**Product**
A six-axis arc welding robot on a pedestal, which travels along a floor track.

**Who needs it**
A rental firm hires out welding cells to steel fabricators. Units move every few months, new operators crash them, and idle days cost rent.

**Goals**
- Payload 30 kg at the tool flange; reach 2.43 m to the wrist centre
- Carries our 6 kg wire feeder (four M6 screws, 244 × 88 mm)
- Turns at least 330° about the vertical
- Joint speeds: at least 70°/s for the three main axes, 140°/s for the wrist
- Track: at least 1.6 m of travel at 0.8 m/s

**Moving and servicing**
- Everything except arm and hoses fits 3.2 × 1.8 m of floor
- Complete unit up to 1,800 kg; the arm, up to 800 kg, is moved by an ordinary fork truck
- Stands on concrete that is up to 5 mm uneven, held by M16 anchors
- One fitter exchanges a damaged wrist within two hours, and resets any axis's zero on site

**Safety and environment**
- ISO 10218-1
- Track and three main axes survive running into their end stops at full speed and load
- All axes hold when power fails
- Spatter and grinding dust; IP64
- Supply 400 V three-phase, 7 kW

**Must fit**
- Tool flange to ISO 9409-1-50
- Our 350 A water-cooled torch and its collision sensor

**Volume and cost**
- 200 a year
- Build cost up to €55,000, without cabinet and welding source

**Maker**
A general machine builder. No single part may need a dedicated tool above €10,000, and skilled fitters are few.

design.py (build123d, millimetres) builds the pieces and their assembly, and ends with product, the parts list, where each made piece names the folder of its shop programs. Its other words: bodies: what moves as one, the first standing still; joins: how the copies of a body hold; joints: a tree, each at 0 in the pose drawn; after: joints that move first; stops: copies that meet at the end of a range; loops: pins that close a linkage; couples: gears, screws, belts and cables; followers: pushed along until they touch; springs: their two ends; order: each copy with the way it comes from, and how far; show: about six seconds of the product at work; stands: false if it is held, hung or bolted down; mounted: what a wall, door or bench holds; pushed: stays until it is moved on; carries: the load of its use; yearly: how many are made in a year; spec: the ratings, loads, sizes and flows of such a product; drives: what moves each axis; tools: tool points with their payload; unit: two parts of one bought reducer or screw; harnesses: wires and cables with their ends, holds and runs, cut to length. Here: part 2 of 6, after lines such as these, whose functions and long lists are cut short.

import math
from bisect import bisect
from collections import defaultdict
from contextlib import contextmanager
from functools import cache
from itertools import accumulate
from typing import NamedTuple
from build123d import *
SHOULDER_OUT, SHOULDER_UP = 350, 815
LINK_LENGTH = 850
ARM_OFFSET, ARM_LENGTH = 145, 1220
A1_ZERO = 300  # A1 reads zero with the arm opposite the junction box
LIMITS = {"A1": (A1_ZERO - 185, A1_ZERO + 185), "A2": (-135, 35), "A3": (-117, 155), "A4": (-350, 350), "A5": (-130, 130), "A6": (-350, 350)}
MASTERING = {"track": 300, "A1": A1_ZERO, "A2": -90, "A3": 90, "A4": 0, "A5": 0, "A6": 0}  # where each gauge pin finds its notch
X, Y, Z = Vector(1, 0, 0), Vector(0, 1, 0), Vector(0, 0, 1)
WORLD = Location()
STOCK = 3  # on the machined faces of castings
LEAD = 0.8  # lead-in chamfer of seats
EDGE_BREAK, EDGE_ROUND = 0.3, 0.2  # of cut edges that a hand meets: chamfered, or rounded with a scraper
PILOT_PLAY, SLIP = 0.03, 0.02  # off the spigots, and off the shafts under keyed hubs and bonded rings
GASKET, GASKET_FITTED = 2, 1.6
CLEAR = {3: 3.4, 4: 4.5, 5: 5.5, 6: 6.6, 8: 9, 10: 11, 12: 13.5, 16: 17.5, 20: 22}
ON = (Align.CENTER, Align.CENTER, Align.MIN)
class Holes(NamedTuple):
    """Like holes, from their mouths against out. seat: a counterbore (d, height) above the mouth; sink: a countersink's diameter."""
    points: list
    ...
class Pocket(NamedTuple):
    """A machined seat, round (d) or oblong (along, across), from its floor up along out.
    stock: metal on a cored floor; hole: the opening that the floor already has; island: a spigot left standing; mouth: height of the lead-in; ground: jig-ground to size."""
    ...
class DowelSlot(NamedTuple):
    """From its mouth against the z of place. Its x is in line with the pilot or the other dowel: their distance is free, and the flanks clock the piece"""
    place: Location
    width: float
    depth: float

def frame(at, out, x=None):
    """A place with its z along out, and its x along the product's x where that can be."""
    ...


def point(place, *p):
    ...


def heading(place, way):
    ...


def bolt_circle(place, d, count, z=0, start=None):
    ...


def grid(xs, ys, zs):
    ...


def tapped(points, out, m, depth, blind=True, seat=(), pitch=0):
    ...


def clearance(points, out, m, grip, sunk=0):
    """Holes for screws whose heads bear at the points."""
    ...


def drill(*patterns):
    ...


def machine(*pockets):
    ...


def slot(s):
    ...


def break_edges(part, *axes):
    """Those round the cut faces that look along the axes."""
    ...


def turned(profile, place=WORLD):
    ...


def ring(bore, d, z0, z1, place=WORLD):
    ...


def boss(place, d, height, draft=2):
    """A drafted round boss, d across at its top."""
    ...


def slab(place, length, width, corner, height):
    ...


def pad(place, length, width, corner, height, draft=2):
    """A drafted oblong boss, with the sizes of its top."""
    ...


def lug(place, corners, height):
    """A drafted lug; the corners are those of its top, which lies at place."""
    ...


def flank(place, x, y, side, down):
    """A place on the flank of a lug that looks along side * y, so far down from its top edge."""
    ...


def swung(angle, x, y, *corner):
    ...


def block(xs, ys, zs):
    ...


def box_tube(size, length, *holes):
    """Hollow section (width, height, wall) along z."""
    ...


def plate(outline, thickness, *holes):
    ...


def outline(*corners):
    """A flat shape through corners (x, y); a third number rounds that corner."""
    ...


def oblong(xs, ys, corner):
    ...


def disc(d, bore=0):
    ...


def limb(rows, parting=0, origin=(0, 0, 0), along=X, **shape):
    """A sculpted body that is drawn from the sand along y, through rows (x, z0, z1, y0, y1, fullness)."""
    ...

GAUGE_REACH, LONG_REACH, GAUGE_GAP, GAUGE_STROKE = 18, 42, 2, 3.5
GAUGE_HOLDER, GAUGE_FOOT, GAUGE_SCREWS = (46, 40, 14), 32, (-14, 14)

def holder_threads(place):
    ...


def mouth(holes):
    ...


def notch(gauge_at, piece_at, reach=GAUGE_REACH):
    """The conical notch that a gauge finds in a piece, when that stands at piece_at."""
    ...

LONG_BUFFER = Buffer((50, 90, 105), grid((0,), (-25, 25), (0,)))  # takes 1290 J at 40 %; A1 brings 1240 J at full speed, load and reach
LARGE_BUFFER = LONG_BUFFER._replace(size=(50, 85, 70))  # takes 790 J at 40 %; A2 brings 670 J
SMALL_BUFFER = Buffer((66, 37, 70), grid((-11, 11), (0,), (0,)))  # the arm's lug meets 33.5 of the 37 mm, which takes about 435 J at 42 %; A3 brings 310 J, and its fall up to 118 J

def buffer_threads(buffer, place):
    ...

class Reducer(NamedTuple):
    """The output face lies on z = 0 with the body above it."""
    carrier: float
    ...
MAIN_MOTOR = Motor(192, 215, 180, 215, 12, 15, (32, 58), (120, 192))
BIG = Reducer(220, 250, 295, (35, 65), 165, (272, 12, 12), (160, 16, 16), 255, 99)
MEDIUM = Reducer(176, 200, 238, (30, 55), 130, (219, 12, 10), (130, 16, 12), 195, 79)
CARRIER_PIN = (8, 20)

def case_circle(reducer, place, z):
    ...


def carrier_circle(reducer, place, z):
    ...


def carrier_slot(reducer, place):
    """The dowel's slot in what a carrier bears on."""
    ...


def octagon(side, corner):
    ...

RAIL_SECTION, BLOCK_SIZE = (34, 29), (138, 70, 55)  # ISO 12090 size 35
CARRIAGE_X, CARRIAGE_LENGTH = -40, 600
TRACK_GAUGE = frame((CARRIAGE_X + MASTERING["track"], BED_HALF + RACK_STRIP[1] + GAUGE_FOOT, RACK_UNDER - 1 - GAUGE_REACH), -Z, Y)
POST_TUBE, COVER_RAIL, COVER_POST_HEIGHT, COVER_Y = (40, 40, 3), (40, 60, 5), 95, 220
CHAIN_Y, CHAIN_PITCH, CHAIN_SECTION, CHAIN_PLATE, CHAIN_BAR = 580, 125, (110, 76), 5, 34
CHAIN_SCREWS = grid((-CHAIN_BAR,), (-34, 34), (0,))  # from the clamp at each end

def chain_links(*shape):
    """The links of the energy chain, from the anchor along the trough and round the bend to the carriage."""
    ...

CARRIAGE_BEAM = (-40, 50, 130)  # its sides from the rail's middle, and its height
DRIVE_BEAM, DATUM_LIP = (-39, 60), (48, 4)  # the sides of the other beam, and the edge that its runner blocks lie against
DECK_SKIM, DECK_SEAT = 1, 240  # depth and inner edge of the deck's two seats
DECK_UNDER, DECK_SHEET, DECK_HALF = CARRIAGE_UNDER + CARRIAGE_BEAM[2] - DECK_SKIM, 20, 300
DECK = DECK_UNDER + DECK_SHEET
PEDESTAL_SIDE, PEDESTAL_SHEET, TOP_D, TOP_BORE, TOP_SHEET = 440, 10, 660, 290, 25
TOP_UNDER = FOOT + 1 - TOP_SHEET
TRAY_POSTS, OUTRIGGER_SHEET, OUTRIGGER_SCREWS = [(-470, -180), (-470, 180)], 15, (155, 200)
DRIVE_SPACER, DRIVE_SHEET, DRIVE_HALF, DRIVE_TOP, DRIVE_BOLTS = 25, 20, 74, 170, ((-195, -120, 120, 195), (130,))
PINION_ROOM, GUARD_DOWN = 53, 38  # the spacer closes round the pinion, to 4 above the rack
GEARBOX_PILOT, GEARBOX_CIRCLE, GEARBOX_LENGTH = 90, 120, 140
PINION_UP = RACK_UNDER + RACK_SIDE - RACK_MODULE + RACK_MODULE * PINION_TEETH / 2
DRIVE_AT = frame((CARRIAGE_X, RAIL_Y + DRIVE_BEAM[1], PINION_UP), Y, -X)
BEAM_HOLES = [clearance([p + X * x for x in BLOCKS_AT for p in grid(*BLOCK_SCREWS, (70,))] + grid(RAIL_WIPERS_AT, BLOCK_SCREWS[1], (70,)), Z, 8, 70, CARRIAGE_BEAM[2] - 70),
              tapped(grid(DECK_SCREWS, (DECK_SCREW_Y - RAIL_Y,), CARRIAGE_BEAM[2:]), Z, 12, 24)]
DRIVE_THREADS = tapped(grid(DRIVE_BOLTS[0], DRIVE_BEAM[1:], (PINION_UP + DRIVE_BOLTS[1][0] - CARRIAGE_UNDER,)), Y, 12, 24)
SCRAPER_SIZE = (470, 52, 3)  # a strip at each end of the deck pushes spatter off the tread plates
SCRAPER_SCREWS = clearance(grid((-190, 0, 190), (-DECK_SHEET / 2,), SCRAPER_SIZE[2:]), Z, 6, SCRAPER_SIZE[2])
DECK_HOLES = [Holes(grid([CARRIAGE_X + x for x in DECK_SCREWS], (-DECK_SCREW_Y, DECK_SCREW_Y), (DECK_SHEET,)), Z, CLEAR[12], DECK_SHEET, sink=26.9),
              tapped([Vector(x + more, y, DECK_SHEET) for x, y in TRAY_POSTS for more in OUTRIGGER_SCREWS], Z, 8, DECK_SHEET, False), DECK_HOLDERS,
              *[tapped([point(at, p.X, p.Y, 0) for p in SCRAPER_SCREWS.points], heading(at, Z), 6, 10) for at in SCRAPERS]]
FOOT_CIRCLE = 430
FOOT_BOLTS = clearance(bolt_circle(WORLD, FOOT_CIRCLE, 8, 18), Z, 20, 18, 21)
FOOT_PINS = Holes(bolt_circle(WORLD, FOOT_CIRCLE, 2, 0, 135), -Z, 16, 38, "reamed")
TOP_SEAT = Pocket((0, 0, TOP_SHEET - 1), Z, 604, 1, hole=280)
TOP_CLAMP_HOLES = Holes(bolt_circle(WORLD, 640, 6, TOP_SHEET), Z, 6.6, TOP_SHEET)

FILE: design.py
TOP_HOLES = [tapped([Vector(p.X, p.Y, TOP_SHEET - 1) for p in FOOT_BOLTS.points], Z, 20, TOP_SHEET - 1, False), Holes([p + Z * (TOP_SHEET - 1) for p in FOOT_PINS.points], Z, 16, TOP_SHEET - 1, "reamed")]
DRIVE_BORE = Pocket((0, 0, -0.5), Z, GEARBOX_PILOT, DRIVE_SHEET + 0.5, hole=GEARBOX_PILOT - 5, mouth=DRIVE_SHEET + 0.5)
GEARBOX_SCREWS = clearance(bolt_circle(WORLD, GEARBOX_CIRCLE, 4, 9), -Z, 8, DRIVE_SHEET - 9, 9)
DRIVE_SPACER_BOLTS = clearance(grid(*DRIVE_BOLTS, (DRIVE_SPACER,)), Z, 12, DRIVE_SPACER)  # their play sets the pinion's backlash
GUARD_HALF, WIPER_BACK = DRIVE_HALF + 6, 6  # a brush on each side of the guard sweeps the rack
WIPER_SCREWS = clearance(grid((-6, 6), (0,), (WIPER_BACK,)), Z, 4, WIPER_BACK)
WIPERS = [frame((side * GUARD_HALF, -20, DRIVE_SPACER / 2), X * side, Z * -side) for side in (1, -1)]
GREASE_PORT = tapped([Vector(GUARD_HALF, 15, 8)], X, 6, 8)  # feeds the pinion's teeth
GUARD_HOLES = [Holes(GREASE_PORT.points, X, 3, GUARD_HALF - PINION_ROOM), GREASE_PORT, *[tapped([point(w, p.X, 0, 0) for p in WIPER_SCREWS.points], heading(w, Z), 4, 12) for w in WIPERS]]
TRACK_NOTCH = notch(TRACK_GAUGE, Pos(MASTERING["track"], 0) * DRIVE_AT * Pos(0, 0, DRIVE_SPACER))
OUTPUT_THREAD = tapped([Vector(0, 0, -54)], -Z, 10, 22)
GEARBOX_THREADS = [tapped(bolt_circle(WORLD, GEARBOX_CIRCLE, 4), -Z, 8, 18, False), tapped(bolt_circle(WORLD, MAIN_MOTOR.circle, 4, GEARBOX_LENGTH), Z, 12, 20, False)]


def make_carriage_beam():
    with BuildPart() as beam:
        add(block((-CARRIAGE_LENGTH / 2, CARRIAGE_LENGTH / 2), CARRIAGE_BEAM[:2], (0, CARRIAGE_BEAM[2])))
        drill(*BEAM_HOLES)
    return beam.part


def make_drive_beam():
    ends = (-CARRIAGE_LENGTH / 2, CARRIAGE_LENGTH / 2)
    with BuildPart() as beam:
        add(block(ends, DRIVE_BEAM, (0, CARRIAGE_BEAM[2])))
        add(block(ends, (BLOCK_SIZE[1] / 2, DATUM_LIP[0]), (-DATUM_LIP[1], 0)))
        drill(*BEAM_HOLES, DRIVE_THREADS)
    return beam.part


def deck_blank():
    return plate(oblong((CARRIAGE_X - CARRIAGE_LENGTH / 2, CARRIAGE_X + CARRIAGE_LENGTH / 2), (-DECK_HALF, DECK_HALF), 8) - disc(280), DECK_SHEET)


def make_carriage_deck():
    with BuildPart() as deck:
        add(deck_blank())
        for ys in ((-DECK_HALF, -DECK_SEAT), (DECK_SEAT, DECK_HALF)):
            add(block((-CARRIAGE_LENGTH, CARRIAGE_LENGTH), ys, (0, DECK_SKIM)), mode=Mode.SUBTRACT)
        drill(*DECK_HOLES)
    return deck.part


def make_deck_scraper():
    length, height, thickness = SCRAPER_SIZE
    return plate(oblong((-length / 2, length / 2), (-height, 0), 3), thickness, SCRAPER_SCREWS)


def make_pedestal_wall():
    with BuildPart() as wall:
        Box(PEDESTAL_SIDE - PEDESTAL_SHEET, TOP_UNDER - DECK, PEDESTAL_SHEET, align=Align.MIN)
    return wall.part


def make_pedestal_top():
    with BuildPart() as top:
        extrude(disc(TOP_D, TOP_BORE), TOP_SHEET)
        break_edges(top, Axis.Z)
        machine(TOP_SEAT)
        drill(TOP_CLAMP_HOLES, *TOP_HOLES)
    return top.part


def make_drive_spacer():
    wing, under = DRIVE_BOLTS[0][-1] + 25, DRIVE_TOP - 75
    side = [(PINION_ROOM, PINION_ROOM, 5), (PINION_ROOM, -GUARD_DOWN, 3), (GUARD_HALF, -GUARD_DOWN, 3), (GUARD_HALF, under, 20), (wing, under, 8), (wing, DRIVE_TOP, 8)]
    return plate(outline(*side, *[(-x, y, r) for x, y, r in reversed(side)]), DRIVE_SPACER, DRIVE_SPACER_BOLTS, *GUARD_HOLES)


def make_rack_wiper():
    with BuildPart() as wiper:
        add(block((-24, 24), (-10, 8), (0, WIPER_BACK)))
        add(block((-24, 24), (-21.8, -10), (1, WIPER_BACK - 1)))  # bristles
        drill(WIPER_SCREWS)
    return wiper.part


def drive_plate_blank():
    return plate(oblong((-DRIVE_HALF, DRIVE_HALF), (-72, DRIVE_TOP), 5) - disc(GEARBOX_PILOT - 3), DRIVE_SHEET)


def make_drive_plate():
    with BuildPart() as drive_plate:
        add(drive_plate_blank())
        machine(DRIVE_BORE)
        drill(GEARBOX_SCREWS, TRACK_NOTCH)
    return drive_plate.part


def make_gearbox_case():
    with BuildPart() as case:
        add(turned([(16.05, -10), ((GEARBOX_PILOT - PILOT_PLAY) / 2, -10, LEAD), ((GEARBOX_PILOT - PILOT_PLAY) / 2, 0), (70, 0), (70, GEARBOX_LENGTH), (24.5, GEARBOX_LENGTH), (24.5, 70), (55, 70), (55, 30), (16.05, 30)]))
        with BuildSketch(Plane.XY.offset(GEARBOX_LENGTH)):
            add(octagon(MAIN_MOTOR.side, 17))
            Circle(60, mode=Mode.SUBTRACT)
        extrude(amount=-22)
        add(ring(0, MAIN_MOTOR.pilot, GEARBOX_LENGTH - 5, GEARBOX_LENGTH), mode=Mode.SUBTRACT)
        drill(*GEARBOX_THREADS)
    return case.part


def make_gearbox_output():
    with BuildPart() as output:
        add(turned([(0, -54), (16.01, -54, 1), (16.01, 30.05), (54, 30.05), (54, 69.95), (0, 69.95)]))
        add(block((0, 19), (-5, 5), (-52, -28)))
        drill(OUTPUT_THREAD)
    return output.part


def make_gearbox_input():
    d, length = MAIN_MOTOR.shaft
    with BuildPart() as sun:
        add(turned([(0, 70.05), (24.45, 70.05), (24.45, GEARBOX_LENGTH - 5), (d / 2, GEARBOX_LENGTH - 5, 1), (d / 2, GEARBOX_LENGTH - length), (0, GEARBOX_LENGTH - length)]))
        add(block((0, d / 2 + 3.3), (-5, 5), (GEARBOX_LENGTH - length, GEARBOX_LENGTH)), mode=Mode.SUBTRACT)
    return sun.part


CHAIN_END = point(chain_links()[-1], CHAIN_PITCH, 0, CHAIN_SECTION[1] / 2)
MAST_TUBE, MAST_AT, MAST_HEIGHT, MAST_REACH = (80, 60, 8), Vector(CHAIN_END.X - CHAIN_BAR / 2, 375, PINION_UP + DRIVE_TOP), 100, 235
MAST_THREAD = tapped([Vector(-CHAIN_BAR / 2, MAST_TUBE[1] / 2, CHAIN_Y - MAST_AT.Y - MAST_TUBE[1] / 2)], Y, 8, MAST_TUBE[2], False)
MAST_ANCHOR = tapped([MAST_THREAD.points[0] + (-p.X, 0, p.Y) for p in CHAIN_SCREWS], Y, 6, MAST_TUBE[2], False)
CLEANER_AT, CLEANER_REACH, CLEANER_SCREWS = Pos(-10, -590, 776), 440, grid((0,), (-58, 58), (0,))
STAY_AT = CLEANER_AT * Pos(0, 150)  # the third leg of the hose tray
CLEANER_THREADS = tapped([Vector(0, MAST_TUBE[1] / 2, -p.Y - PEDESTAL_SIDE / 2) for p in (STAY_AT.position, *[point(CLEANER_AT, *q) for q in CLEANER_SCREWS])], Y, 8, MAST_TUBE[2], False)
TRAY_CENTRE, TRAY_RADIUS, TRAY_FROM, TRAY_STRAIGHT, TRAY_INNER = Vector(-200, 0), 480, 105, 210, 310
TRAY_LEVEL, TRAY_SHEET, TRAY_RIM = 830, 4, (790, 855)
TRAY_HOLDER = tapped([Vector(-620, 70, TRAY_SHEET), Vector(-295, -400, TRAY_SHEET)], Z, 8, TRAY_SHEET, False)
STAY_SCREW = clearance([Vector(STAY_AT.position.X, STAY_AT.position.Y, TRAY_SHEET)], Z, 8, TRAY_SHEET)
OUTRIGGER_HOLES = clearance(grid(OUTRIGGER_SCREWS, (0,), (OUTRIGGER_SHEET,)), Z, 8, OUTRIGGER_SHEET)
TRAY_POST_HEIGHT = TRAY_LEVEL - TRAY_SHEET - DECK - OUTRIGGER_SHEET


def make_chain_mast():
    return box_tube(MAST_TUBE, MAST_HEIGHT)


def make_mast_arm():
    return box_tube(MAST_TUBE, MAST_REACH, MAST_THREAD, MAST_ANCHOR)


def make_cleaner_bracket():
    return box_tube(MAST_TUBE, CLEANER_REACH, CLEANER_THREADS)


def make_tray_floor():
    rim = [TRAY_CENTRE + point(Rot(0, 0, a), TRAY_RADIUS, 0, 0) for a in (TRAY_FROM, 180, 270)]
    end = rim[2] + X * TRAY_STRAIGHT
    inner = [Vector(end.X, -math.sqrt(TRAY_INNER ** 2 - end.X ** 2)), *[point(Rot(0, 0, a), TRAY_INNER, 0, 0) for a in (210, 170)]]
    with BuildPart() as floor:
        with BuildSketch():
            with BuildLine():
                ThreePointArc(*rim)
                Polyline(rim[2], end, inner[0])
                ThreePointArc(*inner)
                Polyline(inner[2], (rim[0].X, inner[2].Y + 40), rim[0])
            make_face()
        extrude(amount=TRAY_SHEET)
        drill(TRAY_HOLDER, STAY_SCREW)
    return floor.part


def make_tray_rim():
    with BuildPart() as rim:
        add(arc_wall((TRAY_RADIUS, TRAY_RADIUS + TRAY_SHEET), TRAY_RIM, (TRAY_FROM, 270)))
        add(block((0, TRAY_STRAIGHT), (-TRAY_RADIUS - TRAY_SHEET, -TRAY_RADIUS), TRAY_RIM))
        break_edges(rim, Axis.Z)
    return rim.part


def make_tray_post():
    return box_tube(POST_TUBE, TRAY_POST_HEIGHT)


def make_outrigger():
    return plate(oblong((-30, OUTRIGGER_SCREWS[1] + 20), (-30, 30), 8), OUTRIGGER_SHEET, OUTRIGGER_HOLES)


# ---------------------------------------------------------------- base frame and drum

A1_FACE = 365  # output face of the A1 reducer
A1_AT = Pos(0, 0, A1_FACE)
BASE_PARTING, BASE_DECK, DRUM_SEAT = 3, 40, 524
DRUM_SHEET, DRUM_TOP, DRUM_GAP = 2, 406, 1  # the gap between the shells is in degrees
BAND_SHEET, BAND_FROM = 5, 325
DRUM_SEAM = 10  # heading of the seam between the shells
STRAP_SHEET, STRAP_ARC, STRAP_HEIGHTS = 4, (-5, 5), (338, 398)  # a strap ties the bands together over each seam
STRAP_SCREW_ANGLE, STRAP_SCREW_HEIGHTS = 3, (350, 386)
DRUM_SCREW_UP, DRUM_SCREW_ANGLES = 52, (20, 50, 160)
DRUM_WINDOW = ((58, 104), (68, 150))  # angles and heights of the cable set's way out
JUNCTION_TUBE, JUNCTION_LENGTH = (250, 150, 8), 190
JUNCTION_SKIM = 1.5  # floor and roof carry A1's gauge: they are milled parallel after welding, and dowelled
JUNCTION_HEIGHT, JUNCTION_WALL = JUNCTION_TUBE[0] - 2 * JUNCTION_SKIM, JUNCTION_TUBE[2] - JUNCTION_SKIM
JUNCTION_AT = frame((-126, 325, BASE_DECK + JUNCTION_HEIGHT / 2), -X, Z)
JUNCTION_FEET = grid((-280, -170), (285, 365), (BASE_DECK,))
JUNCTION_PINS = Holes(grid((-280, -170), (325,), (BASE_DECK,)), Z, 6, 8, "reamed", True)
FOOT_DRAINS = Holes([p for a in (10, 125) for p in bolt_circle(WORLD, FOOT_CIRCLE, 2, 38, a)], Z, 8.5, 42)
TOP_DRAINS = Holes(bolt_circle(WORLD, 100, 4, A1_FACE + 4), Z, 8.5, 34)
BASE_CARRIER = clearance(carrier_circle(BIG, A1_AT, -27), -Z, 16, 27, 2)
DRUM_PLACES = [Rot(0, 0, DRUM_SEAM + half + a) for half in (0, 180) for a in DRUM_SCREW_ANGLES]
# A1's trailing stop: a dog on the column drags the tooth of a loose ring against a buffer, 186 degrees each way from zero
DRAG_NECK, DRAG_PLAY, DRAG_D, DRAG_FROM = 234, 0.6, 268, 290
DRAG_PROFILE = [((DRAG_NECK + DRAG_PLAY) / 2, DRAG_FROM, 1), (DRAG_D / 2, DRAG_FROM), (DRAG_D / 2, A1_FACE + 1), (124, A1_FACE + 1), (124, A1_FACE + 5), ((DRAG_NECK + DRAG_PLAY) / 2, A1_FACE + 5)]
DRAG_HEADING, DRAG_TRAVEL, DOG_ANGLE, DOG_SHEET = 157.5, 22, 16, 20
TOOTH_HALF, TOOTH_RADII, TOOTH_HEIGHTS, TOOTH_WEDGE = 20, (150, 184), (274, 398), 21.5  # the dog meets its horn, and the buffers the flanks of the wedge below
RIB_FACE, RIB_THICK, A1_BUFFER_OUT = 80, 36, 162
A1_RIBS = {side: Rot(0, 0, DRAG_HEADING + side * (DRAG_TRAVEL + TOOTH_WEDGE)) * Pos(0, side * 2, A1_FACE) for side in (-1, 1)}
A1_BUFFERS = [flank(at, A1_BUFFER_OUT, side * RIB_FACE, -side, 47) for side, at in A1_RIBS.items()]
DOG_AT = A1_AT * Rot(0, 0, DRAG_HEADING + 180 - A1_ZERO) * Pos(0, 0, BIG.faces[0] - DOG_SHEET)
DOG_SCREWS = clearance(case_circle(BIG, DOG_AT.inverse() * A1_AT, BIG.faces[0] - DOG_SHEET), -Z, 12, DOG_SHEET)
BASE_UNDERSIDE = [Pocket((0, 0, 0), -Z, 620, STOCK, hole=270)]
BASE_TOPSIDE = [Pocket((0, 0, A1_FACE), Z, BIG.carrier, 4, mouth=4, ground=True), Pocket((0, 0, BASE_DECK), Z, DRUM_SEAT + 42, 24, island=DRUM_SEAT), Pocket((-221, 335, BASE_DECK), Z, (190, 150), STOCK),
                Pocket((0, 0, DRAG_FROM), Z, DRAG_D + 8, A1_FACE + 4 - DRAG_FROM, island=DRAG_NECK)]
BASE_HOLES = [FOOT_BOLTS, FOOT_PINS, BASE_CARRIER, tapped(JUNCTION_FEET, Z, 8, 16), JUNCTION_PINS, *[buffer_threads(LONG_BUFFER, at) for at in A1_BUFFERS],
              *[tapped([point(p, DRUM_SEAT / 2, 0, DRUM_SCREW_UP)], heading(p, X), 6, 19, False) for p in DRUM_PLACES]]


@cache
def base_casting():
    with BuildPart() as base:
        for side, at in A1_RIBS.items():
            add(lug(at, [(x, side * y, r) for x, y, r in ((40, RIB_FACE, 2), (189, RIB_FACE, 2), (168, RIB_FACE + RIB_THICK, 16), (40, RIB_FACE + RIB_THICK, 2))], A1_FACE - 30))
        add(turned([(0, 0), (155, 0), (108, A1_FACE + 1), (0, A1_FACE + 1)]), mode=Mode.SUBTRACT)
        with BuildSketch(Plane.XZ):
            add(outline((0, A1_FACE - 29), (98, A1_FACE - 29, 4), (145, -STOCK), (295, -STOCK), (296, BASE_PARTING), (300, BASE_PARTING), (298, 38, 8), (265, 38), (264, 64), (246, 64, 3),
                        (243, 38, 6), (163, 38, 25), (121, A1_FACE - 25, 20), (120, A1_FACE + 4, 3), (0, A1_FACE + 4)))
        revolve(axis=Axis.Z)
        add(pad(Pos(-221, 275, BASE_PARTING), 170, 240, 25, 33))  # bracket of the junction box
        add(pad(Pos(-225, 325, 30), 150, 116, 14, BASE_DECK + STOCK - 30))
    return base.part


def make_base_frame():
    with BuildPart() as base:
        add(base_casting())
        machine(*BASE_UNDERSIDE, *BASE_TOPSIDE)
        drill(FOOT_DRAINS, TOP_DRAINS, *BASE_HOLES)
        slot(carrier_slot(BIG, A1_AT))
    return base.part


def arc_wall(radii, heights, angles):
    with BuildPart() as wall:
        with BuildSketch(Plane.XZ.rotated((0, 0, angles[0]))):
            add(outline((radii[0], heights[0]), (radii[1], heights[0]), (radii[1], heights[1]), (radii[0], heights[1])))
        revolve(axis=Axis.Z, revolution_arc=angles[1] - angles[0])
    return wall.part


def make_drag_ring():
    return turned(DRAG_PROFILE)


def wedge_half(x):
    """Half the width of the drag tooth, so far from A1."""
    lean = math.radians(TOOTH_WEDGE)
    return x * math.tan(lean) - (LONG_BUFFER.size[2] - RIB_FACE) / math.cos(lean)


def make_drag_tooth():
    foot, top = TOOTH_HEIGHTS
    with BuildPart() as tooth:
        with BuildSketch(Plane.XY.offset(foot)):
            add(outline(*[(x, side * wedge_half(x)) for side in (-1, 1) for x in (DRAG_NECK / 2, TOOTH_RADII[1])[::-side]]))
            Circle(DRAG_D / 2, mode=Mode.SUBTRACT)  # it lies on the ring, with an 8 mm fillet weld down both flanks and underneath
        extrude(amount=A1_FACE + 1 - foot)
        add(block(TOOTH_RADII, (-TOOTH_HALF, TOOTH_HALF), (A1_FACE, top)))  # the horn passes the reducer's screws
    return tooth.part


def make_stop_dog():
    with BuildSketch() as dog:
        add(disc(BIG.flange + 2, BIG.body + 1))
        add(outline(*[swung(side * DOG_ANGLE, r, -side * TOOTH_HALF) for side in (-1, 1) for r in (144, TOOTH_RADII[1])[::-side]]))
    return plate(dog.sketch, DOG_SHEET, DOG_SCREWS)


DRUM_OUTSIDE = DRUM_SEAT / 2 + DRUM_SHEET
DRUM_ARC = (DRUM_GAP / 2, 180 - DRUM_GAP / 2)
DRUM_HOLES = [clearance([point(Rot(0, 0, a), DRUM_OUTSIDE, 0, DRUM_SCREW_UP)], heading(Rot(0, 0, a), X), 6, 4) for a in DRUM_SCREW_ANGLES]
BAND_OUTSIDE = DRUM_OUTSIDE + BAND_SHEET
BAND_THREADS = [tapped([point(Rot(0, 0, a), BAND_OUTSIDE, 0, z) for z in STRAP_SCREW_HEIGHTS], heading(Rot(0, 0, a), X), 4, BAND_SHEET + 1, False) for a in (STRAP_SCREW_ANGLE, 180 - STRAP_SCREW_ANGLE)]
STRAP_HOLES = [clearance([point(Rot(0, 0, a), BAND_OUTSIDE + STRAP_SHEET, 0, z) for z in STRAP_SCREW_HEIGHTS], heading(Rot(0, 0, a), X), 4, STRAP_SHEET + 1) for a in (-STRAP_SCREW_ANGLE, STRAP_SCREW_ANGLE)]


def make_drum_shell():
    with BuildPart() as shell:
        add(arc_wall((DRUM_SEAT / 2, DRUM_OUTSIDE), (BASE_DECK, DRUM_TOP), DRUM_ARC))
        drill(*DRUM_HOLES)
    return shell.part


def make_rear_drum_shell():
    with BuildPart() as shell:
        add(make_drum_shell())
        add(arc_wall((DRUM_SEAT / 2 - 5, DRUM_OUTSIDE + 5), DRUM_WINDOW[1], DRUM_WINDOW[0]), mode=Mode.SUBTRACT)
    return shell.part


def make_drum_band():
    with BuildPart() as band:
        add(arc_wall((DRUM_OUTSIDE, BAND_OUTSIDE), (BAND_FROM, DRUM_TOP), DRUM_ARC))
        drill(*BAND_THREADS)
    return band.part


def make_band_strap():
    with BuildPart() as strap:
        add(arc_wall((BAND_OUTSIDE, BAND_OUTSIDE + STRAP_SHEET), STRAP_HEIGHTS, STRAP_ARC))
        drill(*STRAP_HOLES)
    return strap.part


JUNCTION_SHEET, JUNCTION_LID, JUNCTION_INLET = 3, 4, (-55, -10)
MOTOR_CONNECTOR_AT, DATA_CONNECTOR_AT = (42, -10), (-55, -10)
CONNECTOR_FLANGE, CONNECTOR_BODY, CONNECTOR_WINDOW = (140, 44), (120, 43), (113, 36)  # EN 175301-801 housing, size 24 B
JUNCTION_RIM = ((-100, 0, 100), (-71, 71))
JUNCTION_FLOOR = clearance([point(JUNCTION_AT.inverse(), *p) + X * JUNCTION_WALL for p in JUNCTION_FEET], X, 8, JUNCTION_WALL)
SWITCH_AT = Rot(0, 0, 129) * Pos(412, 0, BASE_DECK + JUNCTION_HEIGHT)
SWITCH_POST, SWITCH_HEIGHT = (40, 50, 123), 70
SWITCH_SCREWS = grid((0,), (-14, 14), (0,))
JUNCTION_ROOF = clearance([point(JUNCTION_AT.inverse() * SWITCH_AT, *p) - X * JUNCTION_WALL for p in SWITCH_SCREWS], -X, 6, JUNCTION_WALL)
POST_PINS = JUNCTION_PINS._replace(points=grid((-12, 12), (0,), (0,)), out=-Z)
JUNCTION_SEATS = [Pocket((side * JUNCTION_HEIGHT / 2, 0, JUNCTION_LENGTH / 2), X * side, (JUNCTION_LENGTH + 22, JUNCTION_TUBE[1]), JUNCTION_SKIM) for side in (-1, 1)]
JUNCTION_PIN_HOLES = [Holes([point(JUNCTION_AT.inverse() * at, *p) for p in pins.points], out, pins.d, JUNCTION_WALL, "reamed") for at, pins, out in ((WORLD, JUNCTION_PINS, -X), (SWITCH_AT, POST_PINS, X))]
JUNCTION_HOLDER = tapped([Vector(-30, JUNCTION_TUBE[1] / 2, 30)], Y, 8, JUNCTION_TUBE[2], False)
BASE_EARTH = tapped([Vector(70, JUNCTION_TUBE[1] / 2, 130)], Y, 6, JUNCTION_TUBE[2], False)
JUNCTION_HOLES = [JUNCTION_FLOOR, JUNCTION_ROOF, JUNCTION_HOLDER, BASE_EARTH, tapped(grid(*JUNCTION_RIM, (JUNCTION_LENGTH,)), Z, 4, 10)]
JUNCTION_LID_SCREWS = clearance(grid(*JUNCTION_RIM, (JUNCTION_LID,)), Z, 4, JUNCTION_LID)
MOTOR_CONNECTOR_SCREWS, DATA_CONNECTOR_SCREWS = grid((-65, 65), (-16, 16), (0,)), grid((-13, 13), (-13, 13), (0,))
JUNCTION_LID_THREADS = [tapped([p + Vector(*at, JUNCTION_LID) for p in screws], Z, m, JUNCTION_LID, False)
                        for at, screws, m in ((MOTOR_CONNECTOR_AT, MOTOR_CONNECTOR_SCREWS, 4), (DATA_CONNECTOR_AT, DATA_CONNECTOR_SCREWS, 3))]
LID_EARTH = tapped([Vector(-30, 42, 0)], -Z, 6, JUNCTION_LID, False)
A1_GAUGE = frame((-SWITCH_POST[0] / 2 - GAUGE_FOOT, 0, SWITCH_POST[2] - 20), -Z, -X)  # on the switch post, under the cam ring
SWITCH_POST_HOLES = [tapped(SWITCH_SCREWS, -Z, 6, 16), tapped([p + Z * SWITCH_POST[2] for p in SWITCH_SCREWS], Z, 6, 16), holder_threads(A1_GAUGE), POST_PINS]
TRUNK_HOLE = 56  # for the grommets of the cable set


def make_junction_box():
    with BuildPart() as box:
        add(box_tube(JUNCTION_TUBE, JUNCTION_LENGTH))
        machine(*JUNCTION_SEATS)
        drill(*JUNCTION_HOLES, *JUNCTION_PIN_HOLES)
    return box.part


def make_junction_back():
    return plate(oblong((-121, 121), (-71, 71), 8), JUNCTION_SHEET, Holes([Vector(*JUNCTION_INLET, JUNCTION_SHEET)], Z, TRUNK_HOLE, JUNCTION_SHEET))


def gasket(rim, window, screws=(), m=4):
    return plate(rim - window, GASKET, *[clearance([Vector(x, y, GASKET)], Z, m, GASKET) for x, y, *_ in screws])


def junction_outline():
    return oblong((-JUNCTION_HEIGHT / 2, JUNCTION_HEIGHT / 2), (-77, 77), 12)


def make_junction_gasket():
    return gasket(junction_outline(), oblong((-116, 116), (-65, 65), 4), JUNCTION_LID_SCREWS.points)


def junction_lid_blank():
    with BuildPart() as lid:
        add(plate(junction_outline(), JUNCTION_LID, JUNCTION_LID_SCREWS, Holes([Vector(*DATA_CONNECTOR_AT, JUNCTION_LID)], Z, 20.5, JUNCTION_LID)))
        add(slab(Pos(*MOTOR_CONNECTOR_AT), *CONNECTOR_WINDOW, 3, JUNCTION_LID), mode=Mode.SUBTRACT)
    return lid.part


def make_junction_lid():
    with BuildPart() as lid:
        add(junction_lid_blank())
        drill(*JUNCTION_LID_THREADS, LID_EARTH)
    return lid.part


def make_switch_post():
    with BuildPart() as post:
        Box(*SWITCH_POST, align=ON)
        drill(*SWITCH_POST_HOLES)
    return post.part

# ---------------------------------------------------------------- rotating column

SHOULDER = Vector(SHOULDER_OUT, 0, SHOULDER_UP)
A2_FACE = -140  # output face of the A2 reducer
A2_AT = frame(SHOULDER + Y * A2_FACE, Y, -X)
NECK_SLOPE, COLUMN_WALL = 42, 12
NECK = dict(origin=SHOULDER, along=heading(Rot(0, -NECK_SLOPE, 0), X), end=(160, "z"))
NECK_ROWS = [(-680, 70, 164, -50, 55, 2.6), (-620, -10, 198, -105, 135, 2.8), (-550, -90, 212, -142, 200, 3), (-440, -150, 214, -159, 240, 3.4),
             (-300, -160, 202, -153, 228, 3.8), (-150, -160, 178, -128, 200, 4), (-20, -160, 161, -128, 190, 4), (160, -160, 160, -128, 190, 4)]
TABLE_D, TABLE_UNDER, TABLE_TOP = 640, 482, 497
WELL_D = 266  # round the A1 and A2 motors
TRUNK_AT = Vector(-150, -170, TABLE_TOP + 5)  # where the cable set comes up
CROSS_WAY = (168, 688)  # x and z of the A2 motor's cables through the column
FORK_PAD_X, FORK_PAD_Z, FORK_PAD_FACES = 5, 610, (255, -165)
FORK_PAD_SCREWS = ((-61, 61), (-15, 15))
FORK_PADS = [frame((FORK_PAD_X, y, FORK_PAD_Z), Y * math.copysign(1, y), X * -math.copysign(1, y)) for y in FORK_PAD_FACES]
BOX_AT = Pos(-268, 0, TABLE_TOP + 3)
BOX_FEET = grid((-18, 18), (-85, 85), (0,))
STOP_PAD_RADII, STOP_PAD_HALF, STOP_PAD_FRONT, STOP_PAD_TOP = (171, 234), 36, 17, -51  # the front flank is radial, at an angle
A2_LUG_TOP, A2_LUG_TIP, A2_LUG_THICK, A2_LUG_FACE = -137, 228, 40, LARGE_BUFFER.size[2] + 5
A2_LUGS = {side: Pos(SHOULDER) * Rot(0, angle, 0) * frame((0, A2_LUG_TOP, side * (A2_LUG_FACE + half)), -Y)
           for side, angle, half in ((1, LIMITS["A2"][0], STOP_PAD_HALF), (-1, LIMITS["A2"][1] + STOP_PAD_FRONT, 0))}
A2_BUFFERS = [flank(at, A2_LUG_TIP - LARGE_BUFFER.size[0] / 2, 0, -side, LARGE_BUFFER.size[1] / 2) for side, at in A2_LUGS.items()]
RING_SCREWS = clearance([point(Rot(0, 0, side * a), 303, 0, TABLE_TOP) for side in (1, -1) for a in (60, 100, 140)], Z, 8, TABLE_TOP - TABLE_UNDER, 8)
# The cam ring carries A1's notch: a spigot under the table centres it, and a dowel near the notch clocks it
RING_BORE, RING_PLAY = 572, 0.2
RING_PIN = Holes([point(Rot(0, 0, 210), 303, 0, TABLE_UNDER)], -Z, CARRIER_PIN[0], CARRIER_PIN[1] / 2, "reamed to the floor", True)


def reducer_seats(reducer, place, recess):
    """Seat and pilot bore of a main reducer, and those of its motor; the two bores are ground in line."""
    out, seat = heading(place, -Z), reducer.faces[1]
    return [Pocket(point(place, 0, 0, seat), out, reducer.flange + (4 if recess > STOCK else 25), recess, STOCK, reducer.body - 12),
            Pocket(point(place, 0, 0, seat + 20), out, reducer.body, 20, hole=reducer.body - 12, mouth=20, ground=True),
            Pocket(point(place, 0, 0, reducer.motor), -out, 254, 22, STOCK, MAIN_MOTOR.pilot - 12),
            Pocket(point(place, 0, 0, reducer.motor - 29), -out, MAIN_MOTOR.pilot, 29, hole=MAIN_MOTOR.pilot - 12, mouth=29, ground=True)]


def gear_room(reducer):
    """Profile of the core between a main reducer's seat and its motor's."""
    seat, bore, pilot = reducer.faces[1], reducer.body / 2, MAIN_MOTOR.pilot / 2 - STOCK
    return [(bore - STOCK, seat - STOCK), (bore - STOCK, seat + 14), (bore + 2, seat + 19), (bore + 2, reducer.motor - 34), (bore - 4, reducer.motor - 28), (pilot, reducer.motor - 28), (pilot, reducer.motor + STOCK)]


def reducer_threads(reducer, place):
    out = heading(place, -Z)
    return [tapped(case_circle(reducer, place, reducer.faces[1]), out, reducer.case_screws[2], 24), tapped(bolt_circle(place, MAIN_MOTOR.circle, 4, reducer.motor), -out, 12, 18)]


def oil_port(at, out, depth, seat=()):
    return tapped([Vector(at)], out, 16, depth, False, seat, 1.5)


def seat_port(reducer, place, x, y, depth):
    """An oil port beside a main motor, through its seat."""
    return oil_port(point(place, x, y, reducer.motor), heading(place, Z), depth)


TABLE_HOLDER = tapped([Vector(130, -240, TABLE_TOP)], Z, 8, TABLE_TOP - TABLE_UNDER + STOCK, False, (30, 8))
# A clamp hangs from the table and keeps the rolling loop of the cable set below the stop dog
LOOP_CLAMP, LOOP_DROP = Rot(0, 0, 200) * frame((233, 0, TABLE_UNDER - STOCK), -Z, Y), 120
LOOP_THREAD = tapped([LOOP_CLAMP.position], -Z, 8, 12)
A2_GAUGE = Pos(SHOULDER) * Rot(0, 118, 0) * frame((178, -167, 0), X, -Y)  # looks at the rim of the link arm
A2_GAUGE_FOOT = A2_GAUGE * frame((-GAUGE_FOOT, 0, -GAUGE_HOLDER[2] / 2), X, Y)
NECK_HOLES = [Holes([Vector(CROSS_WAY[0], y, CROSS_WAY[1])], Y * math.copysign(1, y), 30, 30, seat=(42, 16)) for y in (-134, 209)]
COLUMN_OIL = [oil_port((0, 152, 462), Y, 27), seat_port(BIG, A1_AT, 0, 110, 29), seat_port(BIG, A2_AT, 0, -110, 29), oil_port(SHOULDER + (0, -30, 164.5), Z, 39)]  # drain and filler of A1 and A2
COLUMN_SEATS = [*reducer_seats(BIG, A1_AT, STOCK), *reducer_seats(BIG, A2_AT, 61), Pocket((0, 0, TABLE_UNDER), -Z, TABLE_D + 16, STOCK, island=RING_BORE - RING_PLAY),
                Pocket(BOX_AT.position, Z, (88, 232), 100), *[Pocket(p.position, heading(p, Z), (186, 92), STOCK) for p in FORK_PADS],
                Pocket(A2_GAUGE_FOOT.position, -Y, (60, 32), 5, along=heading(A2_GAUGE_FOOT, X))]
COLUMN_HOLES = [*reducer_threads(BIG, A1_AT), *reducer_threads(BIG, A2_AT), RING_SCREWS, RING_PIN, holder_threads(A2_GAUGE), TABLE_HOLDER, LOOP_THREAD, *COLUMN_OIL, Holes([TRUNK_AT], Z, TRUNK_HOLE, 24),
                tapped([point(BOX_AT, *p) for p in BOX_FEET], Z, 5, 12), *[buffer_threads(LARGE_BUFFER, at) for at in A2_BUFFERS],
                *[tapped([point(p, *q) for q in grid(*FORK_PAD_SCREWS, (0,))], heading(p, Z), 12, 21) for p in FORK_PADS], *NECK_HOLES]


@cache
def column_skin():
    with BuildPart() as column:
        # the table falls away from the parting, for draft
        with BuildSketch(Plane.YZ):
            add(outline((-330, TABLE_UNDER - STOCK), (330, TABLE_UNDER - STOCK), (330, TABLE_TOP + 1), (0, TABLE_TOP + 7), (-330, TABLE_TOP + 1)))
        extrude(amount=330, both=True)
        add(ring(0, TABLE_D, 400, 600), mode=Mode.INTERSECT)
        add(limb(NECK_ROWS, **NECK).split(Plane.XY.offset(TABLE_TOP - 8)))
        add(turned([(0, BIG.faces[1] - STOCK), (152, BIG.faces[1] - STOCK), (152, 109), (158, 115), (0, 115)], A1_AT))
        add(turned([(0, 6), (162, 6, 2), (165, -A2_FACE), (135, 45 - A2_FACE), (0, 45 - A2_FACE)], A2_AT))  # collar round the A2 reducer
        for y in FORK_PAD_FACES:
            add(pad(frame((FORK_PAD_X, y * 0.6, FORK_PAD_Z), Y * math.copysign(1, y)), 162, 68, 12, abs(y) * 0.4 + STOCK))
        for side, at in A2_LUGS.items():
            front, back = (math.sqrt(158 ** 2 - (abs((at.position - SHOULDER).dot(heading(at, Y))) + t) ** 2) for t in (0, A2_LUG_THICK))  # its root lies in the collar
            add(lug(at, [(front, 0), (A2_LUG_TIP, 0, 3), (A2_LUG_TIP, side * A2_LUG_THICK, 14), (back, side * A2_LUG_THICK)], -A2_LUG_TOP))
        add(pad(A2_GAUGE_FOOT * Pos(0, 0, -20), 46, 22, 4, 20 + STOCK))
    return column.part


@cache
def column_room():
    """The hollow of the neck, between the towers of the two reducers."""
    with BuildPart() as room:
        add(limb(NECK_ROWS, wall=COLUMN_WALL, **NECK))
        add(block((-240, 372), (-300, 300), (TABLE_TOP, 900)), mode=Mode.INTERSECT)
        add(ring(0, WELL_D + 2 * COLUMN_WALL, 0, 700, A1_AT), mode=Mode.SUBTRACT)
        add(turned([(0, -50), (158, -50), (158, 70), (150, 98), (140, 108), (140, 225), (146, 235), (146, 450), (0, 450)], A2_AT), mode=Mode.SUBTRACT)
        add(block((-108, 105), (-300, 0), (400, 900)), mode=Mode.SUBTRACT)
        add(slab(frame((FORK_PAD_X, 300, FORK_PAD_Z), -Y), 166, 72, 12, 90), mode=Mode.SUBTRACT)
        for x, y in ((188, 0), (0, 186)):  # core windows in the table
            add(ring(0, 50, TABLE_UNDER - 20, TABLE_TOP + 30, Pos(x, y)))
    return room.solids().sort_by(SortBy.VOLUME)[-1]


def a1_core():
    return turned([(0, 30), (BIG.body / 2 - STOCK, 30), *gear_room(BIG), (WELL_D / 2, BIG.motor + STOCK), (WELL_D / 2, 600), (0, 630)], A1_AT)


def a2_core():
    return turned([(0, -50), (144, -50), (147, BIG.faces[1] - STOCK), *gear_room(BIG), (WELL_D / 2, BIG.motor + STOCK), (WELL_D / 2 - 3, 400), (0, 400)], A2_AT)


def make_column():
    with BuildPart() as column:
        add(column_skin())
        for core in (a1_core(), a2_core(), column_room()):
            add(core, mode=Mode.SUBTRACT)
        machine(*COLUMN_SEATS)
        drill(*COLUMN_HOLES)
    return column.part


RING_D, RING_HEIGHT, RING_WALL, RING_FLANGE = 736, 74, 18, 14
SLOT_WIDTH, SLOT_DEPTH, SLOT_LEVELS = 10.4, 6, (-19, -37, -55)
CAM_SHEET, CAM_RISE, CAM_ARC, CAM_SCREW_ANGLES = 10, 6, 80, (8, 40, 72)
CAM_RAMP = 2  # degrees of the ring; each ramp starts at the mouth of the slot, and is flatter than the 26.5 degrees of a DIN 69639 cam
CAM_PLACES = [Rot(0, 0, a) * Pos(0, 0, SLOT_LEVELS[k] - CAM_SHEET / 2) for a, k in ((45, 1), (135, 2))]
CAM_HOLES = [Holes([point(Rot(0, 0, a), RING_D / 2 + CAM_RISE, 0, CAM_SHEET / 2)], heading(Rot(0, 0, a), X), CLEAR[3], 13, sink=6.72) for a in CAM_SCREW_ANGLES]
RING_HOLES = [tapped([Vector(p.X, p.Y, 0) for p in RING_SCREWS.points], Z, 8, RING_FLANGE, False), notch(SWITCH_AT * A1_GAUGE, Rot(0, 0, MASTERING["A1"]) * Pos(0, 0, TABLE_UNDER)),
              *[tapped([point(c * Rot(0, 0, a), RING_D / 2 - SLOT_DEPTH, 0, CAM_SHEET / 2)], heading(c * Rot(0, 0, a), X), 3, 15, False) for c in CAM_PLACES for a in CAM_SCREW_ANGLES]]
RING_PIN_AT = RING_PIN.points[0] - Z * TABLE_UNDER
RING_PIN_SLOT = DowelSlot(frame(RING_PIN_AT, Z, RING_PIN_AT), RING_PIN.d, RING_PIN.depth + 1)
RING_NOTCHES = [Holes([point(Rot(0, 0, a), RING_D / 2, 0, z) for z in SLOT_LEVELS], heading(Rot(0, 0, a), X), 14, SLOT_DEPTH + 1, "drilled to a point", True) for a in (21, 25)]  # entry holes of the slots
RING_INSIDE = [(RING_D / 2 - RING_WALL + 2, -RING_HEIGHT), (RING_D / 2 - RING_WALL, -RING_FLANGE, 5)]


def make_cam_ring():
    with BuildPart() as cam_ring:
        add(turned([(*RING_INSIDE[0], EDGE_BREAK), RING_INSIDE[1], (RING_BORE / 2, -RING_FLANGE), (RING_BORE / 2, 0, LEAD), (RING_D / 2, 0, EDGE_BREAK), (RING_D / 2, -RING_HEIGHT, EDGE_BREAK)]))
        for z in SLOT_LEVELS:
            add(ring(RING_D - 2 * SLOT_DEPTH, RING_D + 2, z - SLOT_WIDTH / 2, z + SLOT_WIDTH / 2), mode=Mode.SUBTRACT)
        fillet(cam_ring.edges().filter_by(GeomType.CIRCLE).group_by(SortBy.RADIUS)[-1].sort_by(Axis.Z)[1:-1], EDGE_ROUND)
        drill(*RING_HOLES, *RING_NOTCHES)
        slot(RING_PIN_SLOT)
    return cam_ring.part


def cam_outline():
    root, top = RING_D / 2 - SLOT_DEPTH, RING_D / 2 + CAM_RISE
    inner, outer = ([point(Rot(0, 0, a), r, 0, 0) for a in (ramp, CAM_ARC / 2, CAM_ARC - ramp)] for r, ramp in ((root, 0), (top, CAM_RAMP)))
    with BuildSketch() as cam:
        with BuildLine():
            ThreePointArc(*inner)
            ThreePointArc(*outer)
            for k, a in ((0, 0), (2, CAM_ARC)):
                Polyline(inner[k], point(Rot(0, 0, a), RING_D / 2, 0, 0), outer[k])
        make_face()
    return cam.sketch


def make_zone_cam():
    with BuildPart() as cam:
        extrude(cam_outline(), CAM_SHEET, dir=Z)
        break_edges(cam, Axis.Z)
        drill(*CAM_HOLES)
    return cam.part


FORK_PLATE_SHEET, LIFT_ARM, LIFT_ARM_LENGTH, LIFT_POCKET, LIFT_POCKET_LENGTH = 12, (90, 50, 5), 250, (200, 100, 5), 240
FORK_PLATE_HOLES = clearance(grid(*FORK_PAD_SCREWS, (FORK_PLATE_SHEET,)), Z, 12, FORK_PLATE_SHEET)


def make_lift_plate():
    return plate(oblong((-80, 80), (-34, 34), 10), FORK_PLATE_SHEET, FORK_PLATE_HOLES)


def make_lift_arm():
    return box_tube(LIFT_ARM, LIFT_ARM_LENGTH)


def make_lift_pocket():
    with BuildPart() as pocket:
        add(box_tube(LIFT_POCKET, LIFT_POCKET_LENGTH))
        break_edges(pocket, Axis.Z)
    return pocket.part


BOX_SIZE, BOX_WALL, BOX_FLOOR, BOX_LID = (84, 228, 94), 5, 6, 3
BOX_CORNERS = ((-33, 33), (-105, 105))
BOARD_SIZE, BOARD_UP = (64, 150, 1.6), 14
BOARD_SCREWS = ((-27, 27), (-70, 0, 70))
BOX_INLET = Vector(0, -BOX_SIZE[1] / 2, 66)
BOX_FLOOR_SCREWS = clearance([p + Z * BOX_FLOOR for p in BOX_FEET], Z, 5, BOX_FLOOR)
BOX_RIM = Pocket((0, 0, BOX_SIZE[2]), Z, (BOX_SIZE[0] + 22, BOX_SIZE[1] + 22), STOCK)
BOX_HOLES = [tapped(grid(*BOX_CORNERS, BOX_SIZE[2:]), Z, 4, 10), tapped(grid(*BOARD_SCREWS, (BOARD_UP,)), Z, 3, 8), BOX_FLOOR_SCREWS, tapped([BOX_INLET + Y * 1.5], -Y, 32, 8, False, (42, 3), 1.5)]
BOX_LID_SCREWS = clearance(grid(*BOX_CORNERS, (BOX_LID,)), Z, 4, BOX_LID)
BOARD_HOLES = Holes(grid(*BOARD_SCREWS, BOARD_SIZE[2:]), Z, 3.2, BOARD_SIZE[2])


def box_casting():
    length, width, height = BOX_SIZE
    rim = frame((0, 0, height + STOCK), -Z)
    with BuildPart() as box:
        add(pad(rim, length - 4, width - 4, 8, height + STOCK, 1.2))
        add(pad(rim, length - 4 - 2 * BOX_WALL, width - 4 - 2 * BOX_WALL, 4, height + STOCK - BOX_FLOOR, 1.2), mode=Mode.SUBTRACT)
        add([pad(Pos(p.X * 0.92, p.Y * 0.975, 2), 14, 14, 5, height + STOCK - 2, 1.2) for p in grid(*BOX_CORNERS, (2,))])
        add([pad(Pos(p.X * 1.15, p.Y, 2), 14, 7, 3, BOARD_UP - 2) for p in grid(*BOARD_SCREWS, (2,))])
    return box.part


def make_resolver_box():
    with BuildPart() as box:
        add(box_casting())
        machine(BOX_RIM)
        drill(*BOX_HOLES)
    return box.part


def box_outline(inset=0, corner=10):
    return oblong(*[(inset - side / 2, side / 2 - inset) for side in BOX_SIZE[:2]], corner)


def make_resolver_gasket():
    return gasket(box_outline(), box_outline(BOX_WALL + 1, 24), BOX_LID_SCREWS.points)


def make_resolver_lid():
    return plate(box_outline(), BOX_LID, BOX_LID_SCREWS)


def make_resolver_board():
    with BuildPart() as board:
        Box(*BOARD_SIZE, align=ON)
        drill(BOARD_HOLES)
    return board.part


# ---------------------------------------------------------------- link arm

A3_FACE = -125  # output face of the A3 reducer
LINK_PARTING, LINK_WALL = -205, 13
LINK_ROWS = [(x, -half, half, y0, y1, (6, 3.5)) for x, half, y0, y1 in
             ((-160, 160, -300, -140), (20, 159, -300, -140), (200, 141, -298, -140), (450, 124, -285, -137), (660, 112, -274, -131), (760, 122, -271, -128), (835, 136, -270, -126), (987, 137, -270, -126))]
LINK_ENDS = dict(parting=LINK_PARTING, start=(160, "z"), end=(137, "z"))


class Hub(NamedTuple):
    """An end of the link arm: the reducer's side, and the covered opening opposite."""
    x: float
    reducer: Reducer
    face: float
    boss: float
    grip: float
    rim: float
    opening: float


HUBS = [Hub(0, BIG, A2_FACE, 292, 27, -304, 200), Hub(LINK_LENGTH, MEDIUM, A3_FACE, 236, 26, -274, 170)]
COVER_SHEET = 3
# At the elbow the conduit ends in a swivel, which turns with the arm: the loop outside keeps its shape, and the cables take A3's turn along the whole link arm.
# The cover is dished, so that they reach the axis in a wide bend
DISH_DEPTH, DISH_TOP, DISH_BEND = 45, 45, 6
SWIVEL_THREAD, SWIVEL_RACE, SWIVEL_COLLAR, SWIVEL_GRIP = (63, 12, 1.5), 56, 16, 35
SWIVEL_BORE = 48  # passes the motors' plugs
BUFFER_PAD = Pocket((653, -92, 0), Y, (76, 116), 5)
A3_STOP, A3_LUG_HALF, A3_RADII = 30, 13, (151, 224)  # degrees from the link to its buffers' faces, and of half the arm's lug
A3_PAD = frame((LINK_LENGTH, BUFFER_PAD.at[1] + 2, 0), Y, -X)
A3_BUFFERS = [flank(A3_PAD * Rot(0, 0, side * A3_STOP), sum(A3_RADII) / 2, -side * SMALL_BUFFER.size[2], side, 21) for side in (1, -1)]
A3_GAUGE = tapped([Vector(10, BUFFER_PAD.at[1] + GAUGE_REACH, -186)], Y, 8, 12, False)
LINK_NOTCHES = [notch(A2_GAUGE, Pos(SHOULDER) * Rot(0, MASTERING["A2"], 0)), notch(Pos(LINK_LENGTH, 0) * Rot(0, MASTERING["A3"], 0) * mouth(A3_GAUGE), WORLD)]
LINK_EARTH = tapped([Vector(-54, A2_FACE - HUBS[0].grip, 0)], -Y, 6, 13)
LINK_HOLDERS = [Vector(250, -304, -45), Vector(520, -287, 50)]
STOP_BACKING_AT, STOP_BACKING, STOP_BACKING_DRAFT = (185, A2_FACE, -12), (150, 170, 30, 2 * LINK_WALL), 60  # the wall is doubled under A2's stop pad, and tapers out


def hub_face(hub):
    return frame((hub.x, hub.face, 0), Y)


def hub_screws(hub):
    return clearance(carrier_circle(hub.reducer, hub_face(hub), 4), Y, hub.reducer.carrier_screws[2], hub.grip + 6)


def pressure_ring_sizes(hub):
    """Diameter, bore and thickness of the steel ring that spreads the screws' preload over the casting"""
    circle, _, m = hub.reducer.carrier_screws
    return circle + m + 16, circle - m - 16, m // 2


def pressure_ring_screws(hub):
    thickness = pressure_ring_sizes(hub)[2]
    return clearance(carrier_circle(hub.reducer, WORLD, thickness), Z, hub.reducer.carrier_screws[2], thickness)


def cover_circle(hub, place, z=0):
    return bolt_circle(place, hub.opening + 18, 6, z)


LINK_SEATS = [p for h in HUBS for p in (Pocket((h.x, h.face, 0), Y, h.reducer.carrier, 4, hole=70, mouth=4, ground=True), Pocket((h.x, h.rim, 0), -Y, h.opening + 56, STOCK, hole=h.opening - 10))]
LINK_SEATS += [BUFFER_PAD]
RING_SEATS = [Pocket((h.x, h.face - h.grip, 0), -Y, pressure_ring_sizes(h)[0] + 2, 2) for h in HUBS]
LINK_HOLES = [*map(hub_screws, HUBS), *[tapped(cover_circle(h, frame((h.x, h.rim, 0), -Y)), -Y, 5, 12) for h in HUBS],
              *[buffer_threads(SMALL_BUFFER, at) for at in A3_BUFFERS], *[tapped([p], -Y, 8, 14, seat=(26, 2)) for p in LINK_HOLDERS], LINK_EARTH, *LINK_NOTCHES]
LINK_SLOTS = [carrier_slot(h.reducer, hub_face(h)) for h in HUBS]


@cache
def link_skin():
    with BuildPart() as link:
        add(limb(LINK_ROWS, **LINK_ENDS))
        for hub in HUBS:
            add(boss(frame((hub.x, LINK_PARTING + 20, 0), Y), hub.boss, hub.face + 4 - LINK_PARTING - 20))
            add(boss(frame((hub.x, LINK_PARTING - 20, 0), -Y), hub.opening + 36, LINK_PARTING - 20 - hub.rim + STOCK, 8))
        near, far = STOP_PAD_RADII
        add(lug(frame((0, STOP_PAD_TOP, 0), Y), [(near, -STOP_PAD_HALF, 8), (far, -STOP_PAD_HALF, 6), swung(STOP_PAD_FRONT, far, 0, 6), swung(STOP_PAD_FRONT, near + 7, 0, 6)], 105))
        add(lug(A3_PAD, [swung(side * A3_STOP, r, -side * SMALL_BUFFER.size[2], 3) for side in (-1, 1) for r in A3_RADII[::-side]], 55))
        add(lug(frame(LINK_NOTCHES[0].points[0] + Y * 8, Y, LINK_NOTCHES[0].out), [(-20, -12, 3), (-0.2, -12, 3), (-0.2, 12, 3), (-20, 12, 3)], LINK_NOTCHES[0].points[0].Y + 8 - LINK_PARTING))  # land of A2's notch
        for p in LINK_HOLDERS:
            add(boss(frame(p + Y * 30, -Y), 24, 32, 10))
    return link.part


@cache
def link_core():
    with BuildPart() as core:
        add(limb(LINK_ROWS, wall=LINK_WALL, **LINK_ENDS))
        for hub in HUBS:
            add(boss(frame((hub.x, hub.face + 4, 0), -Y), hub.reducer.carrier, hub.grip + 6, 30), mode=Mode.SUBTRACT)
            add(turned([(0, 0), (hub.opening / 2 + 2, 0), (hub.opening / 2 - 1, LINK_PARTING - hub.rim + 45), (0, LINK_PARTING - hub.rim + 45)], frame((hub.x, LINK_PARTING, 0), -Y)))
            add(boss(frame((hub.x, LINK_PARTING, 0), Y), 78, hub.face - LINK_PARTING + 45))
        add(pad(frame(STOP_BACKING_AT, -Y), *STOP_BACKING, STOP_BACKING_DRAFT), mode=Mode.SUBTRACT)
    return core.part


def make_link_arm():
    with BuildPart() as link:
        add(link_skin())
        add(link_core(), mode=Mode.SUBTRACT)
        machine(*LINK_SEATS, *RING_SEATS)
        drill(*LINK_HOLES)
        for s in LINK_SLOTS:
            slot(s)
    return link.part


def cover_screws(hub):
    return clearance(cover_circle(hub, WORLD, COVER_SHEET), Z, 5, COVER_SHEET)


def pressure_ring(hub):
    d, bore, thickness = pressure_ring_sizes(hub)
    return plate(disc(d, bore), thickness, pressure_ring_screws(hub))


def make_shoulder_ring():
    return pressure_ring(HUBS[0])


def make_elbow_ring():
    return pressure_ring(HUBS[1])


def cover_gasket(hub):
    return gasket(disc(hub.opening + 36), disc(hub.opening), cover_screws(hub).points, 5)


def make_shoulder_gasket():
    return cover_gasket(HUBS[0])


def make_elbow_gasket():
    return cover_gasket(HUBS[1])


def make_shoulder_cover():
    return plate(disc(HUBS[0].opening + 36, TRUNK_HOLE), COVER_SHEET, cover_screws(HUBS[0]))


def dish_side(off):
    """The inside of the elbow cover from its hole to its rim, or a face so far off it."""
    foot = HUBS[1].opening / 2 - 2
    shift = off * math.tan(math.atan2(DISH_DEPTH, foot - DISH_TOP) / 2)
    return [(SWIVEL_THREAD[0] / 2 + 0.25, DISH_DEPTH + off), (DISH_TOP + shift, DISH_DEPTH + off, DISH_BEND + off), (foot + shift, off, DISH_BEND + COVER_SHEET - off), (HUBS[1].opening / 2 + 18, off)]


def make_elbow_cover():
    with BuildPart() as cover:
        with BuildSketch(Plane.XZ):
            add(outline(*dish_side(0), *dish_side(COVER_SHEET)[::-1]))
        revolve(axis=Axis.Z)
        drill(cover_screws(HUBS[1]))
    return cover.part


def swivel_race(play):
    r = SWIVEL_RACE / 2 + play
    return [(r, SWIVEL_COLLAR - 3 + play), (r + 3, SWIVEL_COLLAR - 3 + play), (r + 3, 3 - play)]


def make_swivel_base():
    m, length, _ = SWIVEL_THREAD
    race = swivel_race(0.04)
    return turned([(race[0][0] - 2, -length, 1.5), (m / 2, -length, 1), (m / 2, 0), (38, 0, 0.5), (38, SWIVEL_COLLAR, 1.5), (race[0][0], SWIVEL_COLLAR), *race, (race[0][0] - 2, race[-1][1])])


def make_swivel_sleeve():
    bore, race, cup, floor = SWIVEL_BORE / 2, swivel_race(0), TRUNK_HOLE / 2, SWIVEL_GRIP - 15
    return turned([(bore, race[-1][1], 1), *race[::-1], (race[0][0], SWIVEL_COLLAR + 1), (cup + 6, SWIVEL_COLLAR + 1, 1), (cup + 6, SWIVEL_GRIP, 1), (cup, SWIVEL_GRIP, LEAD), (cup, floor), (bore, floor)])


def make_swivel_nut():
    return nut(SWIVEL_THREAD[0], 70, 6)


# ---------------------------------------------------------------- arm housing

FOREARM = frame((0, 0, ARM_OFFSET), X)  # z runs along A4
A3_AT = frame((0, A3_FACE, 0), Y) * Rot(0, 0, 20)
ARM_BACK, ARM_NOSE, NOSE_D, NOSE_BORE, NOSE_CIRCLE, ARM_WALL = -190, 420, 180, 124, 162, 11
ARM_ROWS = [(ARM_BACK - STOCK, -76, 226, -76, 76, 7), (-130, -96, 233, -78, 76, 6), (-50, -128, 237, -80, 76, 6), (40, -134, 238, -80, 76, 6), (130, -98, 238, -82, 78, 5.5),
            (240, -20, 237, -85, 84, 4), (330, 46, 236, -89, 89, 2.5), (375, 55, 235, -90, 90, 2), (ARM_NOSE + STOCK, 55, 235, -90, 90, 2)]
BULGE_ROWS = [(ARM_BACK - STOCK, 68, 222, -40, 216, 8), (-150, 70, 226, -40, 216, 7), (-100, 84, 228, -40, 212, 6), (-60, 120, 228, -40, 170, 4), (-10, 150, 224, -40, 105, 3), (40, 165, 210, -40, 50, 2.5)]
BULGE_ROOM = [(-110, 112, 215, 20, 198, 5), (-85, 120, 215, 20, 184, 4), (-60, 138, 215, 20, 152, 4), (-25, 160, 210, 20, 104, 3)]
WRIST_MOTORS = {"A4": (0, 5), "A5": (140, ARM_OFFSET), "A6": (0, ARM_OFFSET)}  # y and z
BELT_ROOM, BELT_FLOOR, TUBE_BEARING, TUBE_SEAT = 104, -116, -108, 18
MOTOR_PLATE_SHEET = 15
MOTOR_PLATE_SCREWS = [(-62, 75), (62, 62), (70, 207), (84, 83), (-62, 165), (0, 208), (0, -62), (206, 145)]
ARM_WAY = (247, 81)  # x and z of the cable set through the housing
ARM_CLAMP, ARM_CLAMP_OUT = tapped([Vector(150, 77.5, 108)], Y, 8, ARM_WALL, False, (20, 4)), 70  # a post holds the conduit clear of the A3 motor
FEEDER_PAD, FEEDER_SCREWS = 244, ((-20, 140), (-26, 26))
A3_LUG = Rot(0, -sum(LIMITS["A3"]) / 2, 0) * frame((0, A3_FACE - 1, 0), -Y)
BELT_PLUGS = [tapped([Vector(at)], Y * side, 32, 30, False, (46, 6), 1.5) for at, side in (((-145, 212, 150), 1), ((-138, -73, 97), -1))]  # the A5 and the A4 belt are seen and measured through these
COUPLING_Z, COUPLING_SCREWS_AT = -199, (13, 32)
KEY_PORT = oil_port((COUPLING_Z + COUPLING_SCREWS_AT[1], -74, ARM_OFFSET), -Y, 24, (22, 5))  # for the key of the coupling's set screw
ARM_OIL = [seat_port(MEDIUM, A3_AT, x, y, 42) for x, y in ((108, 0), (0, -108))]
